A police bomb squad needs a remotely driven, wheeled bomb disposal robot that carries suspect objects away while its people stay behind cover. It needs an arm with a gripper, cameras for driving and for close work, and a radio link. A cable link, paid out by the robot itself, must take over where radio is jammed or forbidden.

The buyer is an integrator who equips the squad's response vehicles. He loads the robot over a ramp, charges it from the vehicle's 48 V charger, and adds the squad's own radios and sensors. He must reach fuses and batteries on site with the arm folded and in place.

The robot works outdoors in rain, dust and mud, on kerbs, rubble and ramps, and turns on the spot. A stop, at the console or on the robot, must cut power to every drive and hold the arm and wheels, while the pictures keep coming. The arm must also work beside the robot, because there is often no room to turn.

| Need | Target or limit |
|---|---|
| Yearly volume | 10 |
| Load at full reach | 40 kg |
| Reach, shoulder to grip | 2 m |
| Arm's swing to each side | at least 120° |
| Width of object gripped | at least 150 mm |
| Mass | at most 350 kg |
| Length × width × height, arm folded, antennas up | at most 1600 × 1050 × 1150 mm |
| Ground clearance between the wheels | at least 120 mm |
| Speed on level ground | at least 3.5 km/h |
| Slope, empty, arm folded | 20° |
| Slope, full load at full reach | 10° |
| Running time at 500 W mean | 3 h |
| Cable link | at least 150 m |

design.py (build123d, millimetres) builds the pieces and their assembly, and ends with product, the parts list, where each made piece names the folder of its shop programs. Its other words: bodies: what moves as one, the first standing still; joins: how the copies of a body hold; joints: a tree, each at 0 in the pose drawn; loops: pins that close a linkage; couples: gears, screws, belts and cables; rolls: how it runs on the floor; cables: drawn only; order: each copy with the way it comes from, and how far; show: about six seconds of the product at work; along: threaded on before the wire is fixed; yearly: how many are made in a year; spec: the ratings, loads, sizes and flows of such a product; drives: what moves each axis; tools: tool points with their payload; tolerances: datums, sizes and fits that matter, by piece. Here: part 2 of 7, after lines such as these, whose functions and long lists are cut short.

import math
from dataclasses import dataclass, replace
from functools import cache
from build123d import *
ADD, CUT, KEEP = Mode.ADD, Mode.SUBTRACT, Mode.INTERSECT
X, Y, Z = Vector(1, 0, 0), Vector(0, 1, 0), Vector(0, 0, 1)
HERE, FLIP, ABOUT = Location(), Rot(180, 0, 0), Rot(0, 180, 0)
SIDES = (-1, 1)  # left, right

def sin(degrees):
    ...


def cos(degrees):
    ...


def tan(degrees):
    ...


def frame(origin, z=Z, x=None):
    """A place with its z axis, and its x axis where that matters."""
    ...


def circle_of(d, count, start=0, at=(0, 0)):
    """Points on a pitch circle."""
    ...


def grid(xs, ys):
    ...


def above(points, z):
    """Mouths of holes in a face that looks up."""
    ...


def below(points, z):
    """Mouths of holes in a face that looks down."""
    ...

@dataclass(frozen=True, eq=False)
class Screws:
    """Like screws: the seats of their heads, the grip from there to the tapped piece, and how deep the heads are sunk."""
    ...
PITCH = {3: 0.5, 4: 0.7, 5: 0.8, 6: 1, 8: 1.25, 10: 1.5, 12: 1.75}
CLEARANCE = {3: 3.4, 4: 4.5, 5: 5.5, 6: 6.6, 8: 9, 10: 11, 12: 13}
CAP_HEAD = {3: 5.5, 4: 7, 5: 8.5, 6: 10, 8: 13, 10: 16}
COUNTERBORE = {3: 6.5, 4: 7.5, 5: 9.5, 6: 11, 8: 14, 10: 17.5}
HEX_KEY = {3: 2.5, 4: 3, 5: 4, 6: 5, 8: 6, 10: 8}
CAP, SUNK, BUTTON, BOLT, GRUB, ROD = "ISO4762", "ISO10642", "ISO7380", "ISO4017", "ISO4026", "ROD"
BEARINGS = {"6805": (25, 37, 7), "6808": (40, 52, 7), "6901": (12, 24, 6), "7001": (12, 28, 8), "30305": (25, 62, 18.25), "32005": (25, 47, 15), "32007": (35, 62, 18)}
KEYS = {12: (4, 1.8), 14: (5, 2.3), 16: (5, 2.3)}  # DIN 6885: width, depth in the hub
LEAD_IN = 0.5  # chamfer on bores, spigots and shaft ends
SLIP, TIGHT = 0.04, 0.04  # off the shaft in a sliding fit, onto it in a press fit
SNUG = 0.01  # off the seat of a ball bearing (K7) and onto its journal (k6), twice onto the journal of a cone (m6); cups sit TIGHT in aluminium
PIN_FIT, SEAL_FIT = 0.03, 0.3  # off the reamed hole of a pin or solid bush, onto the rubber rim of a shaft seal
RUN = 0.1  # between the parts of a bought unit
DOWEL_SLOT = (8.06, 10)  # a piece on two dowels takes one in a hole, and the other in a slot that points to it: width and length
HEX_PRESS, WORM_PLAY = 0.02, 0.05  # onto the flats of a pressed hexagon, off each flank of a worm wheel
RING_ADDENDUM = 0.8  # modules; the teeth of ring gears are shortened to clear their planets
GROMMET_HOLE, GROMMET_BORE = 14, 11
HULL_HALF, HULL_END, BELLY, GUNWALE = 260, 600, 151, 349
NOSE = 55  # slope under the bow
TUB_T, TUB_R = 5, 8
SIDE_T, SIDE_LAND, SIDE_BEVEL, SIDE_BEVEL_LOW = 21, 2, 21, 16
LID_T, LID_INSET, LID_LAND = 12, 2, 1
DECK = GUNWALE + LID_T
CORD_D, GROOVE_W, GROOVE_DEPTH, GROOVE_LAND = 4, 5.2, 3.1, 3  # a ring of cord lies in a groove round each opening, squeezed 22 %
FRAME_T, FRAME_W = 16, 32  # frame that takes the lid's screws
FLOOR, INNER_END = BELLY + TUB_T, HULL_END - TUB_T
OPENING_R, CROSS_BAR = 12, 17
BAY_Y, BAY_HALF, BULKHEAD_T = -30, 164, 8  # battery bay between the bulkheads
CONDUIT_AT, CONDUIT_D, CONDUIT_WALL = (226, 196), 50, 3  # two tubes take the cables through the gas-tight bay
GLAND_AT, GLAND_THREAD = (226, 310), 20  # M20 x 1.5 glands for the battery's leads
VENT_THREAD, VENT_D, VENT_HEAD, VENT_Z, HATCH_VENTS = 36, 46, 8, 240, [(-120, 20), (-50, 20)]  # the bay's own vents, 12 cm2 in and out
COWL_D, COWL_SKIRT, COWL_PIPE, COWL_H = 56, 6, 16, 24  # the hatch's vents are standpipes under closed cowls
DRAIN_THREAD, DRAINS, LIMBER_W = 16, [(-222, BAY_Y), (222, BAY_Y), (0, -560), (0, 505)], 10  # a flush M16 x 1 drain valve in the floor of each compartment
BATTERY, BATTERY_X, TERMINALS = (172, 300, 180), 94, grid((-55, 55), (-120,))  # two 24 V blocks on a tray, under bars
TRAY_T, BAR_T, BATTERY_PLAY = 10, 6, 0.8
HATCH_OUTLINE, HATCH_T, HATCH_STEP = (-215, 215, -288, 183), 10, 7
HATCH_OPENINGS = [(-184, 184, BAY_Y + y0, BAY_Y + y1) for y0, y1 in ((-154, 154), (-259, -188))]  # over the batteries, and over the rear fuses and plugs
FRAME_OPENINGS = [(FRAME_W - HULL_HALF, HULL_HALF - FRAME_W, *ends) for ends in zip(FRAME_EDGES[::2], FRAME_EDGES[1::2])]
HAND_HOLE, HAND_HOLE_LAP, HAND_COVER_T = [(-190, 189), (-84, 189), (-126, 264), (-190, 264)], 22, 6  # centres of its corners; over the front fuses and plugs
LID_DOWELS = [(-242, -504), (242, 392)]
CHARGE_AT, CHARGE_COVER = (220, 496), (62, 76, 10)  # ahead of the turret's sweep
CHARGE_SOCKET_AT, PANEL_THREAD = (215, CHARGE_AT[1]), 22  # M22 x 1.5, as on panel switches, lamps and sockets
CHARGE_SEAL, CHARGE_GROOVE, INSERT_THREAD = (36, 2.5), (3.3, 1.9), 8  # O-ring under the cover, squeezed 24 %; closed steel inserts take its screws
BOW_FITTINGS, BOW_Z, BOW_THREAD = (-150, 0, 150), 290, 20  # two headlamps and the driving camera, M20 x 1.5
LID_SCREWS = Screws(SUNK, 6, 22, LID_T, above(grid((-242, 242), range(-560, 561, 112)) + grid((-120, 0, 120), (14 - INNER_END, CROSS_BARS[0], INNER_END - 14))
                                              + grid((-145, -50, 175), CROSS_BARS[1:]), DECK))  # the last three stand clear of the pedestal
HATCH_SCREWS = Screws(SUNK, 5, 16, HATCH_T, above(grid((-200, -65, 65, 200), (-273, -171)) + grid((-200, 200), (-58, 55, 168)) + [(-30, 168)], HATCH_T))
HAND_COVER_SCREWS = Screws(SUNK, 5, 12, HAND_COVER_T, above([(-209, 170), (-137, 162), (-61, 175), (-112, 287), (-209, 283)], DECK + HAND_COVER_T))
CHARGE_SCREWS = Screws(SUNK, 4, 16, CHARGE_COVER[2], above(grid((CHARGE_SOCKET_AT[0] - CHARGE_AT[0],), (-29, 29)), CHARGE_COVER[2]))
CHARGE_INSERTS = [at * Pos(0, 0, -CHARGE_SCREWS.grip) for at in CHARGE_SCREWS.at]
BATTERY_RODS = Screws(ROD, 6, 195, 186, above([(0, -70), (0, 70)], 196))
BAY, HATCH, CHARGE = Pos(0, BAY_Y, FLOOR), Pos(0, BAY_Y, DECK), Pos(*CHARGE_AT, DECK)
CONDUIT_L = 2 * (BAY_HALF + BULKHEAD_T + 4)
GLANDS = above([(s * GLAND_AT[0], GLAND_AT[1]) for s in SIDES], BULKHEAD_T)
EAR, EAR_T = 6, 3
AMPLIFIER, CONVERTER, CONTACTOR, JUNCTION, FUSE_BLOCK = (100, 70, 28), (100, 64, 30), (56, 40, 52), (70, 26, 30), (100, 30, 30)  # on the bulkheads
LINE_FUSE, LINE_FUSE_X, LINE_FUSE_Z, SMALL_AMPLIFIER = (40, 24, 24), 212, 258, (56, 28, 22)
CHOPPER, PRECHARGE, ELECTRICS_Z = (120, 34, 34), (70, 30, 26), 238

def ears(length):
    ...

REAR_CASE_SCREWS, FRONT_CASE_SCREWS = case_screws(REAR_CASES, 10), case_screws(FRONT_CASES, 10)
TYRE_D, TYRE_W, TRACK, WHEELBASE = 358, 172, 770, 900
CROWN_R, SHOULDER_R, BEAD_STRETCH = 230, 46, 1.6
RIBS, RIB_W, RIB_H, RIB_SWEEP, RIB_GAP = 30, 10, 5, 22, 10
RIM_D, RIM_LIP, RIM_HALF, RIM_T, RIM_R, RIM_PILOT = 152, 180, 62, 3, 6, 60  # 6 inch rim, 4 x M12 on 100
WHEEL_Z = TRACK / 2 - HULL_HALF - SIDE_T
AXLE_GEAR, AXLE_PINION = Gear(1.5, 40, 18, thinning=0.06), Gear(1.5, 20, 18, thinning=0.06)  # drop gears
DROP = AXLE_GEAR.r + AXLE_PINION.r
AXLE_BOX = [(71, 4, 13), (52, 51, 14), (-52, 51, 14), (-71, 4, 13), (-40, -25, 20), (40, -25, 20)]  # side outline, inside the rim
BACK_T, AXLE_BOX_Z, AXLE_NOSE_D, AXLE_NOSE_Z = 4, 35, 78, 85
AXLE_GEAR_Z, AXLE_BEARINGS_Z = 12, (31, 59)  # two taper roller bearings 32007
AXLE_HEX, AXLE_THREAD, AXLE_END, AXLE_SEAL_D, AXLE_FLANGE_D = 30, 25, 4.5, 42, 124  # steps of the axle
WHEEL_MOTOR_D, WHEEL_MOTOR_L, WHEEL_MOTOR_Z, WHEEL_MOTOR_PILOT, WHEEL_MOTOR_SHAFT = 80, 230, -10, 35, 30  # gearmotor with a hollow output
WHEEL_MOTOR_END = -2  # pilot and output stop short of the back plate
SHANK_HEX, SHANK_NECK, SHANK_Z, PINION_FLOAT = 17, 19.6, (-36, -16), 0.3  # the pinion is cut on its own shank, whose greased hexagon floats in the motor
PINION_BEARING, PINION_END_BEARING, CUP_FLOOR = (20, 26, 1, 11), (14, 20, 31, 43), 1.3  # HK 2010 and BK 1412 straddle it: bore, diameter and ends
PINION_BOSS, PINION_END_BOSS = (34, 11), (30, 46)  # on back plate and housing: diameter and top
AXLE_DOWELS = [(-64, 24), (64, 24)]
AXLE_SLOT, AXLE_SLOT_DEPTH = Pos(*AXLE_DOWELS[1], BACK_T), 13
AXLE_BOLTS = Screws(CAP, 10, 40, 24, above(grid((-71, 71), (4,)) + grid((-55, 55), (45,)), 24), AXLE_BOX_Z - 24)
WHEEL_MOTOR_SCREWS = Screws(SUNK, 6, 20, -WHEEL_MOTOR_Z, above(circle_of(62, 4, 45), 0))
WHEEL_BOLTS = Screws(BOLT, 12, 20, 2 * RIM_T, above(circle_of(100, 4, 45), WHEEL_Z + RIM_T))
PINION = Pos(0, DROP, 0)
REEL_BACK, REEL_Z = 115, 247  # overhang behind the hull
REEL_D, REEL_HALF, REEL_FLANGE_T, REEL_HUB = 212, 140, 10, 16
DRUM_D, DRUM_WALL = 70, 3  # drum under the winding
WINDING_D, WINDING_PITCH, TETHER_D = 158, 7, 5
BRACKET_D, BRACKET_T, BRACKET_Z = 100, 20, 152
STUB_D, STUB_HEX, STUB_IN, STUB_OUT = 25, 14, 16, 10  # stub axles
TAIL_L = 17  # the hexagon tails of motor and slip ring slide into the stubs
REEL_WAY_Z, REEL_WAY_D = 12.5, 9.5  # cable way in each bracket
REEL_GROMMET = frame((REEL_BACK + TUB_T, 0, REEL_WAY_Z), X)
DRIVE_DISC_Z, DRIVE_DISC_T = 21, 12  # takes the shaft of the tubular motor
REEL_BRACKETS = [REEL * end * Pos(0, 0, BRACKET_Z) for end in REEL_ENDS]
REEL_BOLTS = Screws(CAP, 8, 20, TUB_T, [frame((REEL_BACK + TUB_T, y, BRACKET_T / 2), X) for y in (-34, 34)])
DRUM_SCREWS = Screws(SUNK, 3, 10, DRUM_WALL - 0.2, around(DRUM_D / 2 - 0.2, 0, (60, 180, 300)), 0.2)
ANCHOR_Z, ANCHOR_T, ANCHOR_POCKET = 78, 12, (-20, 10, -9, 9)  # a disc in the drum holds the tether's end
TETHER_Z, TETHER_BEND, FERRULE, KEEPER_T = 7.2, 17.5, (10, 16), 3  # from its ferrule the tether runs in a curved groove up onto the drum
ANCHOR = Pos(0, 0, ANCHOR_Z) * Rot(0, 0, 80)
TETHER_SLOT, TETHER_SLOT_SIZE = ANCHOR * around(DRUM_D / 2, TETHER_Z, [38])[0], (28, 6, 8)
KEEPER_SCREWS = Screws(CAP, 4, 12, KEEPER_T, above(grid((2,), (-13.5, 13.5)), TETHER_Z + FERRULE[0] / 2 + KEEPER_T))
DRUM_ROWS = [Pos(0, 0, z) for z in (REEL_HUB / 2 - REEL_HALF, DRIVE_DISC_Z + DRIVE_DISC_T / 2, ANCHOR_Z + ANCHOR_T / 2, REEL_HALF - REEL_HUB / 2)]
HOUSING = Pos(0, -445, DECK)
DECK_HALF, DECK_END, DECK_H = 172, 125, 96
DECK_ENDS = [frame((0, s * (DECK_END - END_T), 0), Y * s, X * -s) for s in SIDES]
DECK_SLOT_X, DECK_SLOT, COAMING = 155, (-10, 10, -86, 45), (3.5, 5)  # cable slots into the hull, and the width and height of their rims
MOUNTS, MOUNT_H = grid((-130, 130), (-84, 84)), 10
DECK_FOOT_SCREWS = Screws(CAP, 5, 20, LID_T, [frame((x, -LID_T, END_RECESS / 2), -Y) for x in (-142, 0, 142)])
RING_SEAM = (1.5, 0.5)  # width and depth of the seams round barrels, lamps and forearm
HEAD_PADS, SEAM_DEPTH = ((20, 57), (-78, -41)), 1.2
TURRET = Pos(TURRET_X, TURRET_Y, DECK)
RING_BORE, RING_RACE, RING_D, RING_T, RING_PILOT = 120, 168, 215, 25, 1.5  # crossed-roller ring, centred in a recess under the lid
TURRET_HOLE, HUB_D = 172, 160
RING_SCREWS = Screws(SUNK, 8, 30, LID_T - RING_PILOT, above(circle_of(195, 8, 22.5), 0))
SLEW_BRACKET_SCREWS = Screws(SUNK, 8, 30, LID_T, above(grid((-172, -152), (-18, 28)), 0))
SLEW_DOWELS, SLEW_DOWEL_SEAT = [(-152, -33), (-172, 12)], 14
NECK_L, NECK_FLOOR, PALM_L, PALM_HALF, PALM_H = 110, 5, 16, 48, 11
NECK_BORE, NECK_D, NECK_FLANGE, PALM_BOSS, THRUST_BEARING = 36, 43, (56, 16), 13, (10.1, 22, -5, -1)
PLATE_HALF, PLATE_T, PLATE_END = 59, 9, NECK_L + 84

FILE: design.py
NUT_D, LEAD_SCREW_D, LEAD_SCREW_PITCH = 16, 10, 2  # self-locking lead screw Tr 10 x 2
SPINDLE = frame((0, NECK_L, 0), Y, X)
GRIPPER_STALKS = [frame((s * 17, NECK_L + 14, PALM_H + PLATE_T - 2), Z, Y) for s in SIDES]
FLANGE_SCREWS = Screws(CAP, 5, 12, NECK_FLOOR, above(circle_of(23, 4, 45), NECK_FLOOR))
NECK_SCREWS = Screws(CAP, 5, 20, 10, above([(-23, 0), (23, 0)], 10), PALM_L - 10)
GRIP_MOTOR_SCREWS = Screws(SUNK, 3, 35, PALM_L + PALM_BOSS, above(circle_of(27, 2), PALM_L))
PLATE_SCREWS = Screws(SUNK, 6, 18, PLATE_T, above(grid((-38, 38), (NECK_L + PALM_L / 2,)), PALM_H + PLATE_T))

# ---- Features


def outline(points, r=0):
    """A polygon with round corners; a third number at a point is that corner's own radius."""
    with BuildSketch(mode=Mode.PRIVATE) as sketch:
        with BuildLine():
            Polyline([p[:2] for p in points], close=True)
        make_face()
        for p in points:
            if radius := p[2] if len(p) > 2 else r:
                fillet(sketch.vertices().sort_by_distance((*p[:2], 0))[0], radius)
    return sketch.sketch


def rectangle(x0, x1, y0, y1, r=0):
    return outline([(x0, y0), (x1, y0), (x1, y1), (x0, y1)], r)


def hexagon(flats):
    return outline(circle_of(flats / cos(30), 6))


def belt(circles):
    """The outline of a belt round circles (x, y, r), listed anticlockwise."""

    def on(circle, angle):
        return circle[0] + circle[2] * cos(angle), circle[1] + circle[2] * sin(angle)

    pairs = list(zip(circles, circles[1:] + circles[:1]))
    normals = [math.degrees(math.atan2(b[1] - a[1], b[0] - a[0]) - math.acos((a[2] - b[2]) / math.dist(a[:2], b[:2]))) for a, b in pairs]
    with BuildSketch(mode=Mode.PRIVATE) as sketch:
        with BuildLine():
            for (a, b), arrives, leaves in zip(pairs, normals[-1:] + normals, normals):
                ThreePointArc(on(a, arrives), on(a, arrives + (leaves - arrives) % 360 / 2), on(a, leaves))
                Line(on(a, leaves), on(b, leaves))
        make_face()
    return sketch.sketch


def prism(sketch, z0, z1, mode=ADD, at=HERE):
    extrude(at * Pos(0, 0, z0) * sketch, z1 - z0, dir=Plane(at).z_dir, mode=mode)


def block(x0, x1, y0, y1, z0, z1, r=0, mode=ADD, at=HERE):
    prism(rectangle(x0, x1, y0, y1, r), z0, z1, mode, at)


def disc(d, z0, z1, mode=ADD, at=HERE):
    with Locations(at * Pos(0, 0, (z0 + z1) / 2)):
        Cylinder(d / 2, z1 - z0, mode=mode)


def turned(profile, mode=ADD, at=HERE):
    """Revolves points (diameter, z) about z; a third number chamfers that corner."""
    with BuildSketch(Plane.XZ, mode=Mode.PRIVATE) as section:
        with BuildLine():
            Polyline([(p[0] / 2, p[1]) for p in profile], close=True)
        make_face()
        for d, z, size in (p for p in profile if len(p) > 2):
            chamfer(section.vertices().sort_by_distance((d / 2, z, 0))[0], size)
    body = revolve(section.sketch, Axis.Z, mode=Mode.PRIVATE)
    add([place * body for place in (at if isinstance(at, list) else [at])], mode=mode)


def sleeve(bore, d, z0, z1, mode=ADD, at=HERE):
    turned([(bore, z0), (d, z0), (d, z1), (bore, z1)], mode, at)


def drill(mouths, d, depth):
    sleeve(0, d, -depth, 0, CUT, mouths)


def seat(mouths, *steps):
    """A stepped bore, (diameter, depth) from its mouth inward, with a lead-in."""
    profile, z = [(0, 0), (steps[0][0] + 2 * LEAD_IN, 0)], -LEAD_IN
    for d, depth in steps:
        profile += [(d, z), (d, -depth)]
        z = -depth
    turned(profile + [(0, z)], CUT, mouths)


def reamed(mouths, d, depth):
    """Blind reamed holes, with the run-on and point of their drill."""
    pilot, end = round(d - 0.2, 1), -depth - 2
    turned([(0, 0), (d, 0), (d, -depth), (pilot, -depth), (pilot, end), (0, end - pilot / 2 / tan(70))], CUT, mouths)


def dowel_slot(mouth, depth):
    width, length = DOWEL_SLOT
    prism(belt([(s * (length - width) / 2, 0, width / 2) for s in SIDES]), -depth, 0, CUT, mouth)


def tap_drill(m, pitch=None):
    return round(m - (pitch or PITCH[m]) + 0.01, 1)


def clear(screws, at=HERE):
    """Clearance holes, with their countersinks or counterbores."""
    d, top, end = CLEARANCE[screws.m], screws.sink, -screws.grip - 0.6
    if screws.kind == SUNK:
        mouth = 2.24 * screws.m
        head = [(mouth + 2 * top, top), (d, (d - mouth) / 2)]
    else:
        head = [(COUNTERBORE[screws.m], top), (COUNTERBORE[screws.m], 0), (d, 0)] if top else [(d, 0)]
    turned([(0, top), *head, (d, end), (0, end)], CUT, [at * place for place in screws.at])


def tap(screws, through=None, at=HERE):
    """Tapped holes: blind, with the drill's run-on and point, or through a wall of the given thickness."""
    m, pitch, core, top = screws.m, PITCH[screws.m], tap_drill(screws.m), -screws.grip
    if through:
        floor = [(m, top - through), (0, top - through)]
    else:
        end = -screws.length - math.ceil(1.5 * pitch)
        floor = [(m, end), (core, end), (core, end - 2 * pitch), (0, end - 2 * pitch - core / 2 / tan(70))]
    turned([(0, top), (m, top), *floor], CUT, [at * place for place in screws.at])


def bevel(part, z, size):
    """Chamfers the outline of the face at z."""
    face = max((f for f in part.faces().filter_by(Plane.XY) if abs(f.center().Z - z) < 1e-3), key=lambda f: f.area)
    chamfer(face.outer_wire().edges(), size)


def frustum(lower, z0, upper, z1):
    loft([Pos(0, 0, z0) * lower, Pos(0, 0, z1) * upper], ruled=True)


def groove(x0, x1, y0, y1, at):
    """A V-groove of 90 degrees round a rectangle."""
    for grow, mode in ((SEAM_DEPTH, CUT), (-SEAM_DEPTH, ADD)):
        loft([at * Pos(0, 0, -SEAM_DEPTH) * rectangle(x0, x1, y0, y1), at * rectangle(x0 - grow, x1 + grow, y0 - grow, y1 + grow)], ruled=True, mode=mode)


def ring_seams(d, places):
    width, depth = RING_SEAM
    for z in places:
        sleeve(d - 2 * depth, d + 1, z - width / 2, z + width / 2, CUT)


def keyway(d, z0, z1):
    width, depth = KEYS[d]
    block(0, d / 2 + depth, -width / 2, width / 2, z0, z1, mode=CUT)


def key(d, z0, z1):
    width, depth = KEYS[d]
    block(d / 2 - 1, d / 2 + depth - 0.3, -width / 2, width / 2, z0, z1)


def flank(gear, r, side, half_at_pitch):
    """The point at radius r on the involute that bounds a gap of an outer gear, or a tooth of an inner one."""
    pressure = math.radians(gear.pressure)
    roll = math.acos(min(gear.r * math.cos(pressure) / r, 1))
    half = half_at_pitch + math.tan(roll) - roll - math.tan(pressure) + pressure
    return r * math.cos(half), side * r * math.sin(half)


def cut_teeth(gear, z0):
    """Cuts the gaps of a gear from z0 over its width; a tooth points along x."""
    base, root, past = gear.r * cos(gear.pressure), gear.r - 1.25 * gear.module, gear.tip / 2 + 0.1 * gear.module
    start, half = max(base, root), math.pi / gear.teeth / 2 + gear.backlash / gear.r / 2
    with BuildSketch(mode=Mode.PRIVATE) as gap:
        with BuildLine():
            for side in SIDES:
                Spline([flank(gear, start + (past - start) * (k / 5) ** 1.5, side, half) for k in range(6)])
                if root < base:
                    Line(flank(gear, root, side, half), flank(gear, base, side, half))
            for r in (root, past):
                ThreePointArc(flank(gear, r, -1, half), (r, 0), flank(gear, r, 1, half))
        make_face()
    cutter = extrude(Pos(0, 0, z0) * gap.sketch, gear.width, dir=Z, mode=Mode.PRIVATE)
    add([Rot(0, 0, (k + 0.5) * 360 / gear.teeth) * cutter for k in range(gear.teeth)], mode=CUT)


def inner_teeth(gear):
    """The opening of a ring gear; a gap points along x."""
    tip, root, half = gear.r - RING_ADDENDUM * gear.module, gear.r + 1.2 * gear.module, math.pi / gear.teeth / 2 - gear.backlash / gear.r / 2
    pitch = 360 / gear.teeth
    rising, falling = ([Vector(flank(gear, r, side, half)) for r in (tip, gear.r, root)] for side in SIDES)
    with BuildLine(mode=Mode.PRIVATE) as tooth:
        ThreePointArc(*rising[::-1])
        Line(rising[0], falling[0])
        ThreePointArc(*falling)
        Line(falling[-1], rising[-1].rotate(Axis.Z, pitch))
    with BuildSketch(mode=Mode.PRIVATE) as opening:
        make_face([edge.rotate(Axis.Z, (k + 0.5) * pitch) for k in range(gear.teeth) for edge in tooth.edges()])
    return opening.sketch


def meshing(first, turn, second, toward):
    """The turn of a second gear that lies in the direction `toward` from a first one."""
    return toward + 180 + (180 - (turn - toward) * first.teeth) / second.teeth


def cut_worm(worm):
    """Cuts the thread about z; at z = 0 its groove faces +x."""
    root, past = worm.d / 2 - 1.25 * worm.module, worm.d / 2 + 1.2 * worm.module
    flank = [(r, worm.lead / 4 + (r - worm.d / 2) * tan(20)) for r in (root, past)]
    groove = Plane.XZ * outline(flank + [(r, -z) for r, z in reversed(flank)])
    one_turn = sweep(groove, Edge.make_helix(worm.lead, worm.lead, worm.d / 2), is_frenet=True, mode=Mode.PRIVATE)
    turns = math.ceil(worm.length / 2 / worm.lead + 0.4)
    for k in range(-turns, turns):
        add(Pos(0, 0, k * worm.lead) * one_turn, mode=CUT)


def cut_throat(worm):
    """Cuts the throat of a worm wheel and the gaps that its hob leaves; at z = 0 a tooth points along x."""
    hob, past = worm.d / 2 + 1.25 * worm.module, worm.rim / 2 + 0.3 * worm.module

    def edge(r, z, side):
        """The farthest that the hob's flank gets at radius r while the wheel turns past it."""
        passing, angles = math.acos(min((worm.centres - math.sqrt(hob**2 - z**2)) / r, 1)), []
        for turn in (passing * k / 40 for k in range(-40, 41)):
            x = worm.centres - r * math.cos(turn)
            half = worm.lead / 4 + WORM_PLAY - (math.hypot(x, z) - worm.d / 2) * tan(20)
            angles.append(turn - (r * math.sin(turn) - worm.lead * math.atan2(z, x) / math.tau - side * half) / worm.r)
        angle = max(angles) if side > 0 else min(angles)
        return r * math.cos(angle), r * math.sin(angle)

    sections = []
    for z in (0.26 * worm.width * k for k in range(-2, 3)):
        root = worm.centres - math.sqrt(hob**2 - z**2)
        flanks = [[edge(root + (past - root) * (k / 5) ** 1.5, z, side) for k in range(6)] for side in SIDES]
        with BuildSketch(Plane.XY.offset(z), mode=Mode.PRIVATE) as section:
            with BuildLine():
                Spline(flanks[0])
                Line(flanks[0][-1], flanks[1][-1])
                Spline(flanks[1][::-1])
                Line(flanks[1][0], flanks[0][0])
            make_face()
        sections.append(section.sketch)
    gap = loft(sections, mode=Mode.PRIVATE)
    Torus(worm.centres, worm.d / 2 - worm.module, mode=CUT)
    add([Rot(0, 0, (k + 0.5) * 360 / worm.teeth) * gap for k in range(worm.teeth)], mode=CUT)


def wheel_body(worm, hub, under, over):
    """A worm wheel about z = 0, with its hub."""
    half = worm.width / 2
    turned([(0, -under), (hub, -under), (hub, -half), (worm.rim, -half), (worm.rim, half), (hub, half), (hub, over), (0, over)])
    cut_throat(worm)


def eared_case(length, width, height):
    """A bought unit's case, with a fixing ear at each end."""
    block(-width / 2, width / 2, -length / 2, length / 2, 0, height, 3)
    block(-8, 8, -length / 2 - 2 * EAR, length / 2 + 2 * EAR, 0, EAR_T, 3)
    drill(above(ears(length), EAR_T), CLEARANCE[4], EAR_T)


# ---- Standard parts


@cache
def make_screw(kind, m, length):
    tip = min(0.12 * m, 0.6)
    shank = [(0, -length), (m, -length, tip)]
    with BuildPart() as screw:
        if kind == CAP:
            turned(shank + [(m, 0), (CAP_HEAD[m], 0), (CAP_HEAD[m], m, 0.09 * m), (0, m)])
            prism(hexagon(HEX_KEY[m]), 0.45 * m, m, CUT)
        elif kind == SUNK:
            turned(shank + [(m, -0.62 * m), (2.24 * m, 0), (0, 0)])
            prism(hexagon(0.8 * HEX_KEY[m]), -0.44 * m, 0, CUT)
        elif kind == BUTTON:
            turned(shank + [(m, 0), (1.9 * m, 0), (1.9 * m, 0.08 * m), (1.72 * m, 0.22 * m), (0.8 * m, 0.55 * m), (0, 0.55 * m)])
            prism(hexagon(0.75 * HEX_KEY[m]), 0.22 * m, m, CUT)
        else:
            turned(shank + [(m, 0), (0, 0)])
            if kind == BOLT:
                prism(hexagon(1.5 * m), 0, 0.625 * m)
            elif kind == GRUB:
                prism(hexagon(m / 2), -m / 2, 0, CUT)
    return screw.part


@cache
def make_dowel(d, length):
    with BuildPart() as pin:
        turned([(0, 0), (d, 0, 0.6), (d, length, 0.6), (0, length)])
    return pin.part


def tapered(number):
    return number.startswith("3")


@cache
def make_bearing_ring(number, inner):
    """One ring of a bearing; a taper roller bearing has the large end of its cone on top."""
    bore, d, width = BEARINGS[number]
    low, high = (bore + share * (d - bore) for share in ((0.25, 0.7) if tapered(number) else (0.32, 0.32)))
    with BuildPart() as ring:
        turned([(bore, 0), (low, 0), (high, width), (bore, width)] if inner else [(low + RUN, 0), (d, 0), (d, width), (high + RUN, width)])
    return ring.part


def cable_bush(hole, bore, length, head=2):
    with BuildPart() as bush:
        turned([(bore, -length), (1.04 * hole, -length, LEAD_IN), (1.04 * hole, 0), (hole + 2.5, 0), (hole + 1, head), (bore, head)])
    return bush.part


@cache
def make_grommet(length=5):
    """Its membrane, which is pierced for each cable and grips it, is left open"""
    with BuildPart() as grommet:
        turned([(GROMMET_BORE, -length), (1.04 * GROMMET_HOLE, -length, LEAD_IN), (1.04 * GROMMET_HOLE, 0), (18, 0), (18, 6, 2.5), (GROMMET_BORE, 6)])
    return grommet.part


# ---- Hull


def hull_profile(inset=0, low=None, top=0, r=0):
    """The hull seen from the side, drawn in at the ends, the belly and the top."""
    low = inset if low is None else low
    end, slope = HULL_END - inset, HULL_END - NOSE - BELLY - inset / cos(45)
    return outline([(-end, GUNWALE - top, 0), (-end, BELLY + low), (slope + BELLY + low, BELLY + low), (end, end - slope), (end, GUNWALE - top, 0)], r)


@cache
def make_tub():
    across = frame((0, 0, 0), X, Y)
    with BuildPart() as tub:
        prism(hull_profile(r=TUB_R + TUB_T), -HULL_HALF, HULL_HALF, at=across)
        prism(hull_profile(TUB_T, r=TUB_R), -HULL_HALF, HULL_HALF, CUT, across)
        for bracket in REEL_BRACKETS:
            clear(REEL_BOLTS, bracket)
            drill(bracket * REEL_GROMMET, GROMMET_HOLE, TUB_T)
        drill([frame((x, HULL_END, BOW_Z), Y) for x in BOW_FITTINGS], BOW_THREAD + 0.4, TUB_T)
        drill(above(DRAINS, FLOOR), DRAIN_THREAD, TUB_T)
    return tub.part


@cache
def make_right_hull_side():
    with BuildPart() as side:
        prism(hull_profile(), 0, SIDE_LAND)
        frustum(hull_profile(), SIDE_LAND, hull_profile(SIDE_BEVEL, SIDE_BEVEL_LOW, SIDE_BEVEL), SIDE_T)
        for end in SIDES:
            axle = Pos(end * WHEELBASE / 2, TYRE_D / 2, SIDE_T)
            disc(WHEEL_MOTOR_D + 2, -SIDE_T, WHEEL_MOTOR_Z, CUT, axle * PINION)
            seat(axle * PINION * Pos(0, 0, WHEEL_MOTOR_Z) * FLIP, (WHEEL_MOTOR_PILOT, -WHEEL_MOTOR_Z))
            clear(WHEEL_MOTOR_SCREWS, axle * PINION)
            tap(AXLE_BOLTS, SIDE_T, axle)
            drill([axle * at for at in above(AXLE_DOWELS, 0)], 8 - PIN_FIT, SIDE_T)
        drill(Pos(BAY_Y, VENT_Z, SIDE_T), VENT_D + 2, VENT_HEAD)
        drill(Pos(BAY_Y, VENT_Z, SIDE_T), VENT_THREAD, SIDE_T)
    return side.part


@cache
def make_left_hull_side():
    with BuildPart() as side:
        mirror(make_right_hull_side(), Plane.YZ)
    return side.part


def corners(x0, x1, y0, y1):
    """The centres of an opening's round corners."""
    return [(x0 + OPENING_R, y0 + OPENING_R), (x1 - OPENING_R, y0 + OPENING_R), (x1 - OPENING_R, y1 - OPENING_R), (x0 + OPENING_R, y1 - OPENING_R)]


def round_opening(centres, out=0):
    return belt([(x, y, OPENING_R + out) for x, y in centres])


def sealed_opening(centres, t, low=0):
    """An opening in a plate, with the groove for its cord in the upper face."""
    prism(round_opening(centres), low, low + t, CUT)
    prism(round_opening(centres, GROOVE_LAND + GROOVE_W) - round_opening(centres, GROOVE_LAND), low + t - GROOVE_DEPTH, low + t, CUT)


def cord_ring(centres):
    path = (Pos(0, 0, CORD_D / 2 - GROOVE_DEPTH) * round_opening(centres, GROOVE_LAND + CORD_D / 2)).wire()
    with BuildPart() as ring:
        with BuildSketch(Plane(path @ 0, z_dir=path % 0)):
            Circle(CORD_D / 2)
        sweep(path=path)
    return ring.part


@cache
def make_top_frame():
    with BuildPart() as top:
        block(-HULL_HALF, HULL_HALF, -INNER_END, INNER_END, 0, FRAME_T)
        for opening in FRAME_OPENINGS:
            sealed_opening(corners(*opening), FRAME_T)
        tap(LID_SCREWS, at=Pos(0, 0, FRAME_T - GUNWALE))
        drill(above(LID_DOWELS, FRAME_T), 8 - PIN_FIT, FRAME_T)
    return top.part


@cache
def make_stern_gasket():
    return cord_ring(corners(*FRAME_OPENINGS[0]))


@cache
def make_bay_gasket():
    return cord_ring(corners(*FRAME_OPENINGS[1]))


@cache
def make_lid_gasket():
    return cord_ring(corners(*FRAME_OPENINGS[2]))


def bulkhead(screws, glands=()):
    """It is welded tight all round; the welds fill its sniped corners."""
    top, snipe = GUNWALE - FRAME_T, 5
    half = [(HULL_HALF - snipe, FLOOR), (HULL_HALF, FLOOR + snipe), (HULL_HALF, top)]
    with BuildPart() as plate:
        prism(outline(half + [(-x, z) for x, z in reversed(half)]), 0, BULKHEAD_T)
        drill(above([(s * CONDUIT_AT[0], CONDUIT_AT[1]) for s in SIDES], BULKHEAD_T), CONDUIT_D + 0.2, BULKHEAD_T)
        for gland in glands:
            drill(gland, GLAND_THREAD, BULKHEAD_T)
        tap(screws, BULKHEAD_T)
    return plate.part


@cache
def make_rear_bulkhead():
    return bulkhead(REAR_CASE_SCREWS, GLANDS)


@cache
def make_front_bulkhead():
    return bulkhead(FRONT_CASE_SCREWS)


@cache
def make_conduit():
    return plain_ring(CONDUIT_D - 2 * CONDUIT_WALL, CONDUIT_D, -CONDUIT_L / 2, CONDUIT_L / 2)


@cache
def make_conduit_grommet():
    return cable_bush(CONDUIT_D - 2 * CONDUIT_WALL, 40, 8, 3)


@cache
def make_battery_gland():
    with BuildPart() as gland:
        turned([(0, -BULKHEAD_T), (GLAND_THREAD, -BULKHEAD_T, LEAD_IN), (GLAND_THREAD, 0), (22, 0), (22, 22, 3), (0, 22)])
        prism(hexagon(24), 0, 5)
        disc(8.4, -BULKHEAD_T, 22, CUT)
    return gland.part


@cache
def make_battery_tray():
    x, y = BATTERY[0] / 2 + BATTERY_PLAY, BATTERY[1] / 2 + BATTERY_PLAY
    with BuildPart() as tray:
        block(-200, 200, 2 - BAY_HALF, BAY_HALF - 2, 0, TRAY_T, 10)
        for side in SIDES:
            block(-x, x, -y, y, 0, TRAY_T, 8, CUT, Pos(side * BATTERY_X, 0))
            block(-x, x, -LIMBER_W / 2, LIMBER_W / 2, 0, TRAY_T, mode=CUT, at=Pos(side * 2 * BATTERY_X, 0))  # lets water out to the drain
        tap(BATTERY_RODS, TRAY_T)
    return tray.part


@cache
def make_battery_bar():
    with BuildPart() as bar:
        block(-110, 110, -20, 20, 0, BAR_T, 8)
        disc(CLEARANCE[BATTERY_RODS.m], 0, BAR_T, CUT)
    return bar.part


@cache
def make_battery_rod():
    return make_screw(ROD, BATTERY_RODS.m, BATTERY_RODS.length)


@cache
def make_battery_nut():
    with BuildPart() as nut:
        prism(hexagon(10), 0, 5.2)
        turned([(0, 5.2), (9.4, 5.2), (8, 7), (0, 7)])
        disc(6, 0, 7, CUT)
    return nut.part


@cache
def make_battery():
    width, length, height = BATTERY
    with BuildPart() as battery:
        block(-width / 2, width / 2, -length / 2, length / 2, 0, height, 10)
        bevel(battery, 0, 4)
        prism(outline([(-75, 0), (75, 0), (60, 18), (-60, 18)]) - outline([(-70, 0), (70, 0), (58, 15), (-58, 15)]), -15, 15, at=frame((0, 0, height), -Y, X))  # strap handle
        sleeve(6, 16, 0, 8, at=above(TERMINALS, height))
    return battery.part

@cache
def make_hull_lid():
    x, y, slope = HULL_HALF - LID_INSET, HULL_END - LID_INSET, (LID_T - LID_LAND) * tan(30)
    own = Pos(0, 0, -GUNWALE)
    with BuildPart() as lid:
        block(-x, x, -y, y, 0, LID_LAND)
        frustum(rectangle(-x, x, -y, y), LID_LAND, rectangle(slope - x, x - slope, slope - y, y - slope), LID_T)
        for centres in [*(corners(*opening) for opening in HATCH_OPENINGS), HAND_HOLE]:
            sealed_opening(centres, LID_T)
        for side in SIDES:
            block(*DECK_SLOT, -LID_T, 0, 9.5, CUT, own * HOUSING * Pos(side * DECK_SLOT_X, 0))
        seat(own * TURRET, (TURRET_HOLE, LID_T))
        drill(own * TURRET * Pos(0, 0, -LID_T) * FLIP, RING_D + SLIP, RING_PILOT)
        drill([own * TURRET * at for at in above(SLEW_DOWELS, 0)], 8 - PIN_FIT, LID_T)
        seat(below(LID_DOWELS, 0), (8.2, LID_T))
        drill(Pos(*CHARGE_SOCKET_AT, LID_T), PANEL_THREAD, LID_T)
        clear(LID_SCREWS, own)
        clear(RING_SCREWS, own * TURRET)
        clear(SLEW_BRACKET_SCREWS, own * TURRET)
        for end in DECK_ENDS:
            clear(DECK_FOOT_SCREWS, own * HOUSING * end)
        tap(HATCH_SCREWS, at=own * HATCH)
        drill([own * CHARGE * at for at in CHARGE_INSERTS], INSERT_THREAD, LID_T)
        tap(HAND_COVER_SCREWS, at=own)
        drill([own * HOUSING * at for at in above(MOUNTS, 0)], 4, LID_T)
    return lid.part


@cache
def make_battery_hatch():
    x0, x1, y0, y1 = HATCH_OUTLINE
    with BuildPart() as hatch:
        block(*HATCH_OUTLINE, 0, HATCH_T / 2, 16)
        block(x0 + HATCH_STEP, x1 - HATCH_STEP, y0 + HATCH_STEP, y1 - HATCH_STEP, HATCH_T / 2, HATCH_T, 9)
        drill(above(HATCH_VENTS, HATCH_T), VENT_THREAD, HATCH_T)
        clear(HATCH_SCREWS)
    return hatch.part


@cache
def make_hatch_gasket():
    return cord_ring(corners(*HATCH_OPENINGS[0]))


@cache
def make_service_gasket():
    return cord_ring(corners(*HATCH_OPENINGS[1]))


@cache
def make_hand_hole_gasket():
    return cord_ring(HAND_HOLE)


@cache
def make_hand_hole_cover():
    with BuildPart() as cover:
        prism(round_opening(HAND_HOLE, HAND_HOLE_LAP), 0, HAND_COVER_T)
        clear(HAND_COVER_SCREWS, Pos(0, 0, -DECK))
    return cover.part


@cache
def make_bay_vent():
    """Its labyrinth isn't drawn"""
    with BuildPart() as vent:
        turned([(30, -10), (VENT_THREAD, -10, LEAD_IN), (VENT_THREAD, 0), (VENT_D, 0), (VENT_D, VENT_HEAD, 1.5), (0, VENT_HEAD), (0, VENT_HEAD - 2), (40, VENT_HEAD - 2), (40, 2), (30, 2)])
        with Locations((0, 0, VENT_HEAD)), GridLocations(7, 0, 4, 1):
            Box(5.5, 28, 5, mode=CUT)
    return vent.part


@cache
def make_hatch_vent():
    roof = COWL_H - 2
    with BuildPart() as vent:
        turned([(30, -HATCH_T), (VENT_THREAD, -HATCH_T, LEAD_IN), (VENT_THREAD, 0), (42, 0), (42, 2), (34, 2), (34, COWL_PIPE), (30, COWL_PIPE)])
        with Locations((0, 0, (COWL_PIPE + roof) / 2)), PolarLocations(16, 4):
            Box(1.6, 3, roof - COWL_PIPE)
        turned([(0, roof), (COWL_D - 4, roof), (COWL_D - 4, COWL_SKIRT), (COWL_D, COWL_SKIRT), (COWL_D, COWL_H, 1.5), (0, COWL_H)])
    return vent.part


@cache
def make_drain_valve():
    """Its rubber umbrella lies under the ports and opens outward only; it is drawn shut."""
    with BuildPart() as valve:
        turned([(0, 1 - TUB_T), (13, 1 - TUB_T), (13, -TUB_T), (DRAIN_THREAD, -TUB_T), (DRAIN_THREAD, 0, LEAD_IN), (0, 0)])
        drill(above(circle_of(8, 4), 0), 3.5, 3)
        block(-DRAIN_THREAD, DRAIN_THREAD, -1, 1, -TUB_T, 1 - TUB_T, mode=CUT)  # for the driver
    return valve.part


@cache
def make_terminal_cap():
    with BuildPart() as cap:
        turned([(15.6, 0), (20, 0), (20, 11, 1.5), (0, 11), (0, 9), (15.6, 9)])
        block(0, 11, -4.2, 4.2, 0, 8.5, mode=CUT)
    return cap.part


@cache
def make_charge_cover():
    (width, length, height), socket = CHARGE_COVER, Pos(CHARGE_SOCKET_AT[0] - CHARGE_AT[0], 0)
    with BuildPart() as cover:
        block(-width / 2, width / 2, -length / 2, length / 2, 0, height, 6)
        disc(30, 0, 7, CUT, socket)
        sleeve(CHARGE_SEAL[0], CHARGE_SEAL[0] + 2 * CHARGE_GROOVE[0], 0, CHARGE_GROOVE[1], CUT, socket)
        clear(CHARGE_SCREWS)
    return cover.part


@cache
def make_charge_seal():
    bore, cord = CHARGE_SEAL
    with BuildPart() as ring:
        Torus((bore + cord) / 2, cord / 2)
    return ring.part


@cache
def make_charge_insert():
    with BuildPart() as insert:
        turned([(0, -LID_T), (INSERT_THREAD, -LID_T, LEAD_IN), (INSERT_THREAD, 0), (0, 0)])
        drill(HERE, CHARGE_SCREWS.m, 9)
    return insert.part


def panel_fitting(head, shank=PANEL_THREAD, depth=30):
    """A bought fitting that screws into a panel: its head as (diameter, z), over a threaded body."""
    with BuildPart() as fitting:
        turned([(0, -depth), (shank, -depth, LEAD_IN), (shank, 0), *head, (0, head[-1][1])])
    return fitting.part


@cache
def make_charge_socket():
    return panel_fitting([(27, 0), (27, 5, 1), (18, 5), (18, -8)])


@cache
def make_panel_nut():
    with BuildPart() as nut:
        prism(hexagon(30), 0, 10)
        disc(BOW_THREAD, 0, 10, CUT)
    return nut.part


@cache
def make_headlamp():
    return panel_fitting([(44, 0), (44, 14, 2), (36, 14), (36, 12)], BOW_THREAD)


@cache
def make_driving_camera():
    return panel_fitting([(34, 0), (34, 18, 3), (20, 18), (16, 14)], BOW_THREAD)


def cased(size):
    with BuildPart() as unit:
        eared_case(*size)
    return unit.part


def finned(size, fins=6):
    """A case with cooling fins, and a plug socket on each side of its upper ear."""
    length, width, height = size
    with BuildPart() as unit:
        eared_case(*size)
        with Locations((0, 0, height)), GridLocations(width / (fins + 1), 0, fins, 1):
            Box(width / (fins + 1) / 2, length, 8, mode=CUT)
        for side in SIDES:
            block(-7, 7, length / 2, length / 2 + 4, 8, 18, at=Pos(side * (width / 2 - 12), 0))
    return unit.part


@cache
def make_servo_amplifier():
    return finned(AMPLIFIER)


@cache
def make_converter():
    return finned(CONVERTER)


@cache
def make_contactor():
    return cased(CONTACTOR)


@cache
def make_main_fuse():
    """It stands on the battery's positive pole, under an insulating cap."""
    with BuildPart() as fuse:
        block(-11, 11, -11, 45, 0, 12, 3)
        block(-11, 11, 23, 45, -7, 0, 3)
        disc(6, -7, 0)
    return fuse.part


@cache
def make_junction_post():
    return cased(JUNCTION)


@cache
def make_elbow_socket():
    return cased(LINE_FUSE)


@cache
def make_converter_fuse():
    return cased(LINE_FUSE)


@cache
def make_charge_fuse():
    return cased(LINE_FUSE)


@cache
def make_charge_diode():
    return cased(LINE_FUSE)


@cache
def make_precharge_unit():
    return cased(PRECHARGE)


@cache
def make_brake_chopper():
    return cased(CHOPPER)


@cache
def make_reel_amplifier():
    return cased(SMALL_AMPLIFIER)


@cache
def make_fuse_block():
    return cased(FUSE_BLOCK)


# ---- Wheels and drop axles


def tyre_section(grow):
    """The carcass across its width, or what the ribs reach when it is grown by their height."""
    crown, half, bead, lip = TYRE_D / 2 - RIB_H, TYRE_W / 2 - RIB_H, RIM_D / 2 - BEAD_STRETCH, RIM_LIP / 2 + 1 - grow
    slope = math.degrees(math.asin((half - SHOULDER_R) / (CROWN_R - SHOULDER_R)))
    with BuildSketch(Plane.XZ, mode=Mode.PRIVATE) as section:
        with BuildLine():
            tread = CenterArc((crown - CROWN_R, 0), CROWN_R + grow, 0, slope)
            shoulder = JernArc(tread @ 1, tread % 1, SHOULDER_R + grow, 135 - slope)
            Line(shoulder @ 1, (lip, RIM_HALF))
            Line((lip, RIM_HALF), (bead + RIM_R, RIM_HALF))
            TangentArc((bead + RIM_R, RIM_HALF), (bead, RIM_HALF - RIM_R), tangent=(-1, 0))
            Line((bead, RIM_HALF - RIM_R), (bead, 0))
            mirror(about=Plane.XZ)
        make_face()
    return section.sketch


@cache
def make_tyre():
    inner, outer = RIB_GAP / 2, TYRE_W / 2 + 2
    trail = (outer - inner) * tan(RIB_SWEEP)
    with BuildPart() as rib:
        revolve(tyre_section(RIB_H), Axis.Z)
        prism(outline([(2, inner), (2 + RIB_W, inner), (2 + RIB_W + trail, outer), (2 + trail, outer)]), 108, TYRE_D, KEEP, frame((0, 0, 0), Y, -X))
    with BuildPart() as tyre:
        revolve(tyre_section(0), Axis.Z)
        row = [rib.part.rotate(Axis.Z, 360 * k / RIBS).mirror(Plane.XY) for k in range(RIBS)]
        add(row + [one.mirror(Plane.XY) for one in row])
    return tyre.part


@cache
def make_rim_half():
    r, lip, pilot, outer = RIM_D / 2, RIM_LIP / 2, RIM_PILOT / 2, RIM_R + RIM_T
    tyre_side = [(pilot, 0), (r, 0, outer), (r, RIM_HALF, RIM_R), (lip, RIM_HALF)]
    open_side = [(lip, RIM_HALF + RIM_T), (r - RIM_T, RIM_HALF + RIM_T, outer), (r - RIM_T, RIM_T, RIM_R), (pilot, RIM_T)]
    with BuildPart() as rim:
        revolve(Plane.XZ * outline(tyre_side + open_side), Axis.Z)
        clear(WHEEL_BOLTS, Pos(0, 0, -WHEEL_Z))
    return rim.part


@cache
def make_axle_housing():
    (_, race, width), (_, cup, low, high) = BEARINGS["32007"], PINION_END_BEARING
    with BuildPart() as housing:
        prism(belt(AXLE_BOX), BACK_T, AXLE_BOX_Z)
        disc(AXLE_NOSE_D, AXLE_BOX_Z, AXLE_NOSE_Z)
        prism(belt([(0, 0, AXLE_NOSE_D / 2), (0, DROP, PINION_END_BOSS[0] / 2)]), AXLE_BOX_Z, PINION_END_BOSS[1])
        seat(PINION * Pos(0, 0, low) * FLIP, (cup - TIGHT, high - low))
        disc(AXLE_GEAR.tip + 4, BACK_T, AXLE_BEARINGS_Z[0], CUT)
        disc(WHEEL_MOTOR_PILOT, BACK_T, AXLE_BEARINGS_Z[0], CUT, PINION)
        seat(Pos(0, 0, AXLE_BEARINGS_Z[0]) * FLIP, (race - TIGHT, width), (race - 7, 30))
        seat(Pos(0, 0, AXLE_NOSE_Z), (race - TIGHT, AXLE_NOSE_Z - AXLE_BEARINGS_Z[1]))
        clear(AXLE_BOLTS)
        drill(Pos(*AXLE_DOWELS[0], AXLE_BOX_Z), 8, AXLE_BOX_Z)
        dowel_slot(AXLE_SLOT * FLIP, AXLE_SLOT_DEPTH)
    return housing.part


@cache
def make_axle_back_plate():
    _, cup, low, _ = PINION_BEARING
    with BuildPart() as plate:
        prism(belt(AXLE_BOX), 0, BACK_T)
        disc(PINION_BOSS[0], BACK_T, PINION_BOSS[1], at=PINION)
        seat(PINION * Pos(0, 0, PINION_BOSS[1]), (cup - TIGHT, PINION_BOSS[1] - low), (cup - 3, PINION_BOSS[1]))
        clear(AXLE_BOLTS)
        drill(Pos(*AXLE_DOWELS[0], BACK_T), 8, BACK_T)
        dowel_slot(AXLE_SLOT, BACK_T)
    return plate.part


def axle_blank():
    journal, _, width = BEARINGS["32007"]
    shoulder, flange, face = AXLE_BEARINGS_Z[1] + width, AXLE_NOSE_Z + 2, WHEEL_Z - RIM_T
    with BuildPart() as axle:
        turned([(0, AXLE_END), (AXLE_THREAD, AXLE_END, 1), (AXLE_THREAD, AXLE_GEAR_Z + 4), (journal + 2 * SNUG, AXLE_GEAR_Z + 4, LEAD_IN), (journal + 2 * SNUG, shoulder),
                (AXLE_SEAL_D, shoulder, LEAD_IN), (AXLE_SEAL_D, flange), (AXLE_FLANGE_D, flange, 1), (AXLE_FLANGE_D, face, 1), (RIM_PILOT - 0.3, face),
                (RIM_PILOT - 0.3, face + 10, 1), (0, face + 10)])
    return axle.part


def mill_hexagon(flats, z0, z1):
    """Cuts six flats on a shaft."""
    prism(rectangle(-flats, flats, -flats, flats) - hexagon(flats), z0, z1, CUT)


@cache
def make_axle():
    with BuildPart() as axle:
        add(axle_blank())
        mill_hexagon(AXLE_HEX - SLIP, AXLE_END, AXLE_BEARINGS_Z[0] + 0.5)
        tap(WHEEL_BOLTS, 14)
    return axle.part


def gear_blank(gear, bore, hub=0, under=0, over=0):
    """A gear before its teeth are cut, from z = 0 over its width, with a hub under and over it."""
    width = gear.width
    lower = [(bore, -under, LEAD_IN), (hub, -under), (hub, 0)] if under else [(bore, 0, LEAD_IN)]
    upper = [(hub, width), (hub, width + over), (bore, width + over, LEAD_IN)] if over else [(bore, width, LEAD_IN)]
    with BuildPart() as blank:
        turned([*lower, (gear.tip, 0), (gear.tip, width), *upper])
    return blank.part


def axle_gear_blank(stock=0):
    return gear_blank(AXLE_GEAR, AXLE_HEX - 0.5, 42, over=1 + stock)


@cache
def make_axle_gear():
    with BuildPart() as gear:
        add(axle_gear_blank())
        prism(hexagon(AXLE_HEX + 2 * SLIP), 0, AXLE_GEAR.width + 1, CUT)
        cut_teeth(AXLE_GEAR, 0)
    return gear.part


def axle_pinion_blank(stock=0):
    top, end = AXLE_GEAR_Z + AXLE_PINION.width, PINION_END_BEARING[3] - CUP_FLOOR - PINION_FLOAT
    inner, outer = (size[0] - SNUG + stock for size in (PINION_BEARING, PINION_END_BEARING))
    with BuildPart() as blank:
        turned([(0, SHANK_Z[0]), (SHANK_NECK, SHANK_Z[0], LEAD_IN), (SHANK_NECK, 0), (inner, 1), (inner, AXLE_GEAR_Z), (AXLE_PINION.tip, AXLE_GEAR_Z), (AXLE_PINION.tip, top),
                (outer, top), (outer, end, LEAD_IN), (0, end)])
    return blank.part


@cache
def make_axle_pinion():
    with BuildPart() as pinion:
        add(axle_pinion_blank())
        mill_hexagon(SHANK_HEX - 2 * SLIP, *SHANK_Z)
        cut_teeth(AXLE_PINION, AXLE_GEAR_Z)
    return pinion.part


@cache
def make_pinion_bearing():
    bore, *outside = PINION_BEARING
    return plain_ring(bore + PIN_FIT, *outside)


@cache
def make_pinion_end_bearing():
    bore, d, low, high = PINION_END_BEARING
    with BuildPart() as cup:
        disc(d, low, high)
        disc(bore + PIN_FIT, low, high - CUP_FLOOR, CUT)
    return cup.part


@cache
def make_axle_locknut():
    with BuildPart() as nut:
        turned([(AXLE_THREAD, 0), (38, 0, 1.5), (38, 7), (AXLE_THREAD, 7)])
        with PolarLocations(19, 4):
            Box(4, 5, 14, mode=CUT)
    return nut.part


def lip_seal(shaft, seat_d, width=7):
    """Its sprung lip is drawn as it lies on the shaft"""
    d = seat_d + SEAL_FIT
    with BuildPart() as seal:
        turned([(shaft, 1), (shaft + 3, 1), (shaft + 3, width - 2), (d - 4, width - 2), (d - 4, 0), (d, 0), (d, width), (shaft + 1, width)])
    return seal.part


@cache
def make_axle_seal():
    return lip_seal(AXLE_SEAL_D, BEARINGS["32007"][1])


def gearmotor_body(d, length, z):
    """Gearhead, motor and brake cap, one behind the other below z."""
    gearhead, cap, end = z - 0.35 * length, z - 0.78 * length, z - length
    turned([(0, z), (d, z, LEAD_IN), (d, gearhead), (0.94 * d, gearhead), (0.94 * d, cap), (d, cap), (d, end, d / 20), (0, end)])


@cache
def make_wheel_motor():
    with BuildPart() as motor:
        gearmotor_body(WHEEL_MOTOR_D, WHEEL_MOTOR_L, WHEEL_MOTOR_Z)
        disc(WHEEL_MOTOR_PILOT - SLIP, WHEEL_MOTOR_Z, WHEEL_MOTOR_END)
        disc(WHEEL_MOTOR_SHAFT + RUN, -50, 0, CUT)
        tap(WHEEL_MOTOR_SCREWS)
    return motor.part


def keyed_shaft(d, z0, z1, key_length):
    with BuildPart() as shaft:
        turned([(0, z0), (d + 0.02, z0), (d + 0.02, z1, LEAD_IN), (0, z1)])
        key(d, z1 - 1 - key_length, z1 - 1)
    return shaft.part


@cache
def make_wheel_motor_shaft():
    with BuildPart() as shaft:
        disc(WHEEL_MOTOR_SHAFT, -50, WHEEL_MOTOR_END)
        seat(Pos(0, 0, WHEEL_MOTOR_END), (SHANK_NECK + 1, WHEEL_MOTOR_END + 1 - SHANK_Z[1]))
        prism(hexagon(SHANK_HEX), SHANK_Z[0] - PINION_FLOAT, 0, CUT)
    return shaft.part


# ---- Tether reel


@cache
def make_reel_bracket():
    r = BRACKET_D / 2
    with BuildPart() as bracket:
        disc(BRACKET_D, 0, BRACKET_T)
        block(0, REEL_BACK, -r, r, 0, BRACKET_T)
        bevel(bracket, BRACKET_T, 2)
        seat(FLIP, (STUB_D, STUB_OUT), (20, 17.5))
        drill(frame((REEL_BACK, 0, REEL_WAY_Z), X), REEL_WAY_D, REEL_BACK - 6)
        tap(REEL_BOLTS)
    return bracket.part


@cache
def make_reel_grommet():
    return cable_bush(GROMMET_HOLE, 8, TUB_T - 1)


def reel_stub_blank():
    gap, bore = REEL_HALF + REEL_FLANGE_T - BRACKET_Z, STUB_HEX - 0.5
    with BuildPart() as stub:
        turned([(bore, -STUB_IN), (STUB_D + SNUG, -STUB_IN, LEAD_IN), (STUB_D + SNUG, gap), (28, gap), (28, 0), (STUB_D + TIGHT, 0),
                (STUB_D + TIGHT, STUB_OUT - 0.5, LEAD_IN), (bore, STUB_OUT - 0.5, 2.5)])
    return stub.part


@cache
def make_reel_stub():
    with BuildPart() as stub:
        add(reel_stub_blank())
        prism(hexagon(STUB_HEX), -STUB_IN, STUB_OUT, CUT)
    return stub.part


def hexagon_tail(at=HERE):
    corners = STUB_HEX / cos(30)
    prism(hexagon(STUB_HEX - 2 * SLIP), 0, TAIL_L, at=at)
    turned([(corners - 3, TAIL_L), (corners + 1, TAIL_L - 2), (corners + 1, TAIL_L)], CUT, at)


def reel_flange_blank():
    _, race, width = BEARINGS["6805"]
    hub, top = DRUM_D - 2 * DRUM_WALL - 0.2, REEL_FLANGE_T
    with BuildPart() as flange:
        turned([(32, -REEL_HUB, LEAD_IN), (hub, -REEL_HUB, 1), (hub, 0), (REEL_D, 0, 1), (REEL_D, top, 1), (race - SNUG, top, LEAD_IN), (race - SNUG, top - width), (32, top - width)])
    return flange.part


@cache
def make_reel_flange():
    with BuildPart() as flange:
        add(reel_flange_blank())
        tap(DRUM_SCREWS, at=Pos(0, 0, -REEL_HUB / 2))
    return flange.part


@cache
def make_reel_drum():
    length, width, depth = TETHER_SLOT_SIZE
    with BuildPart() as drum:
        sleeve(DRUM_D - 2 * DRUM_WALL, DRUM_D, -REEL_HALF, REEL_HALF)
        for row in DRUM_ROWS:
            clear(DRUM_SCREWS, row)
        prism(belt([(0, s * (length - width) / 2, width / 2) for s in SIDES]), -depth, 0, CUT, TETHER_SLOT)
    return drum.part


def drive_disc_blank():
    d = DRUM_D - 2 * DRUM_WALL - 0.7
    with BuildPart() as blank:
        turned([(12, 0, LEAD_IN), (d, 0, 1), (d, DRIVE_DISC_T, 1), (12, DRIVE_DISC_T, LEAD_IN)])
    return blank.part


@cache
def make_drive_disc():
    with BuildPart() as driver:
        add(drive_disc_blank())
        keyway(12, 0, DRIVE_DISC_T)
        tap(DRUM_SCREWS, at=Pos(0, 0, DRIVE_DISC_T / 2))
    return driver.part


@cache
def make_reel_motor():
    tail, face = STUB_IN - BRACKET_Z, DRIVE_DISC_Z - 2
    with BuildPart() as motor:
        gearmotor_body(45, 140, face)
        disc(24, tail, face - 139)
        hexagon_tail(Pos(0, 0, tail) * FLIP)
        disc(10, tail - TAIL_L, tail, CUT)
        disc(12 + RUN, face - 25, face, CUT)
    return motor.part


@cache
def make_reel_motor_shaft():
    return keyed_shaft(12, DRIVE_DISC_Z - 27, DRIVE_DISC_Z + DRIVE_DISC_T, 10)


@cache
def make_reel_slip_ring():
    with BuildPart() as stator:
        disc(20, -20, 0)
        hexagon_tail()
    return stator.part


@cache
def make_reel_slip_rotor():
    with BuildPart() as rotor:
        turned([(0, -24), (32 - RUN, -24, LEAD_IN), (32 - RUN, -2), (20 + RUN, -2), (20 + RUN, -20), (0, -20)])
    return rotor.part


@cache
def make_tether():
    """The whole winding as one body; its outer turns lie in the gaps of the layer under them"""
    r, turns = WINDING_D / 2 - TETHER_D / 2, round(2 * REEL_HALF / WINDING_PITCH)
    middles = [(k + 0.5) * WINDING_PITCH - REEL_HALF for k in range(turns)]
    with BuildPart() as winding:
        with BuildSketch(Plane.XZ):
            with Locations(((DRUM_D / 2 + r) / 2, 0)):
                Rectangle(r - DRUM_D / 2, 2 * REEL_HALF)
            with Locations([(r, z) for z in middles]):
                Circle(TETHER_D / 2)
        revolve(axis=Axis.Z)
    return winding.part


def anchor_blank():
    d = DRUM_D - 2 * DRUM_WALL - 0.7
    with BuildPart() as blank:
        turned([(0, 0), (d, 0, 1), (d, ANCHOR_T, 1), (0, ANCHOR_T)])
    return blank.part


@cache
def make_tether_anchor():
    half, stop = TETHER_D / 2 + 0.2, ANCHOR_POCKET[1]
    with BuildPart() as anchor:
        add(anchor_blank())
        block(*ANCHOR_POCKET, TETHER_Z - FERRULE[0] / 2, ANCHOR_T, 3.5, CUT)
        with BuildSketch(Plane.XY.offset(TETHER_Z - half)):
            with Locations((stop, TETHER_BEND)):
                Circle(TETHER_BEND + half)
                Circle(TETHER_BEND - half, mode=CUT)
            add(rectangle(stop, DRUM_D, -DRUM_D, DRUM_D), mode=KEEP)
        extrude(amount=ANCHOR_T, mode=CUT)
        tap(KEEPER_SCREWS, ANCHOR_T + 1)
        tap(DRUM_SCREWS, at=ANCHOR.inverse() * DRUM_ROWS[2])
    return anchor.part


@cache
def make_tether_keeper():
    low = TETHER_Z + FERRULE[0] / 2
    with BuildPart() as keeper:
        prism(belt([(at.position.X, at.position.Y, 6) for at in KEEPER_SCREWS.at]), low, low + KEEPER_T)
        clear(KEEPER_SCREWS)
    return keeper.part


@cache
def make_tether_ferrule():
    return plain_ring(TETHER_D, FERRULE[0], -FERRULE[1], 0)


# ---- Deck housing


def arch(inset, r):
    x, z = DECK_HALF - inset, DECK_H - inset
    return outline([(-x, 0), (x, 0), (x, z, r), (-x, z, r)])
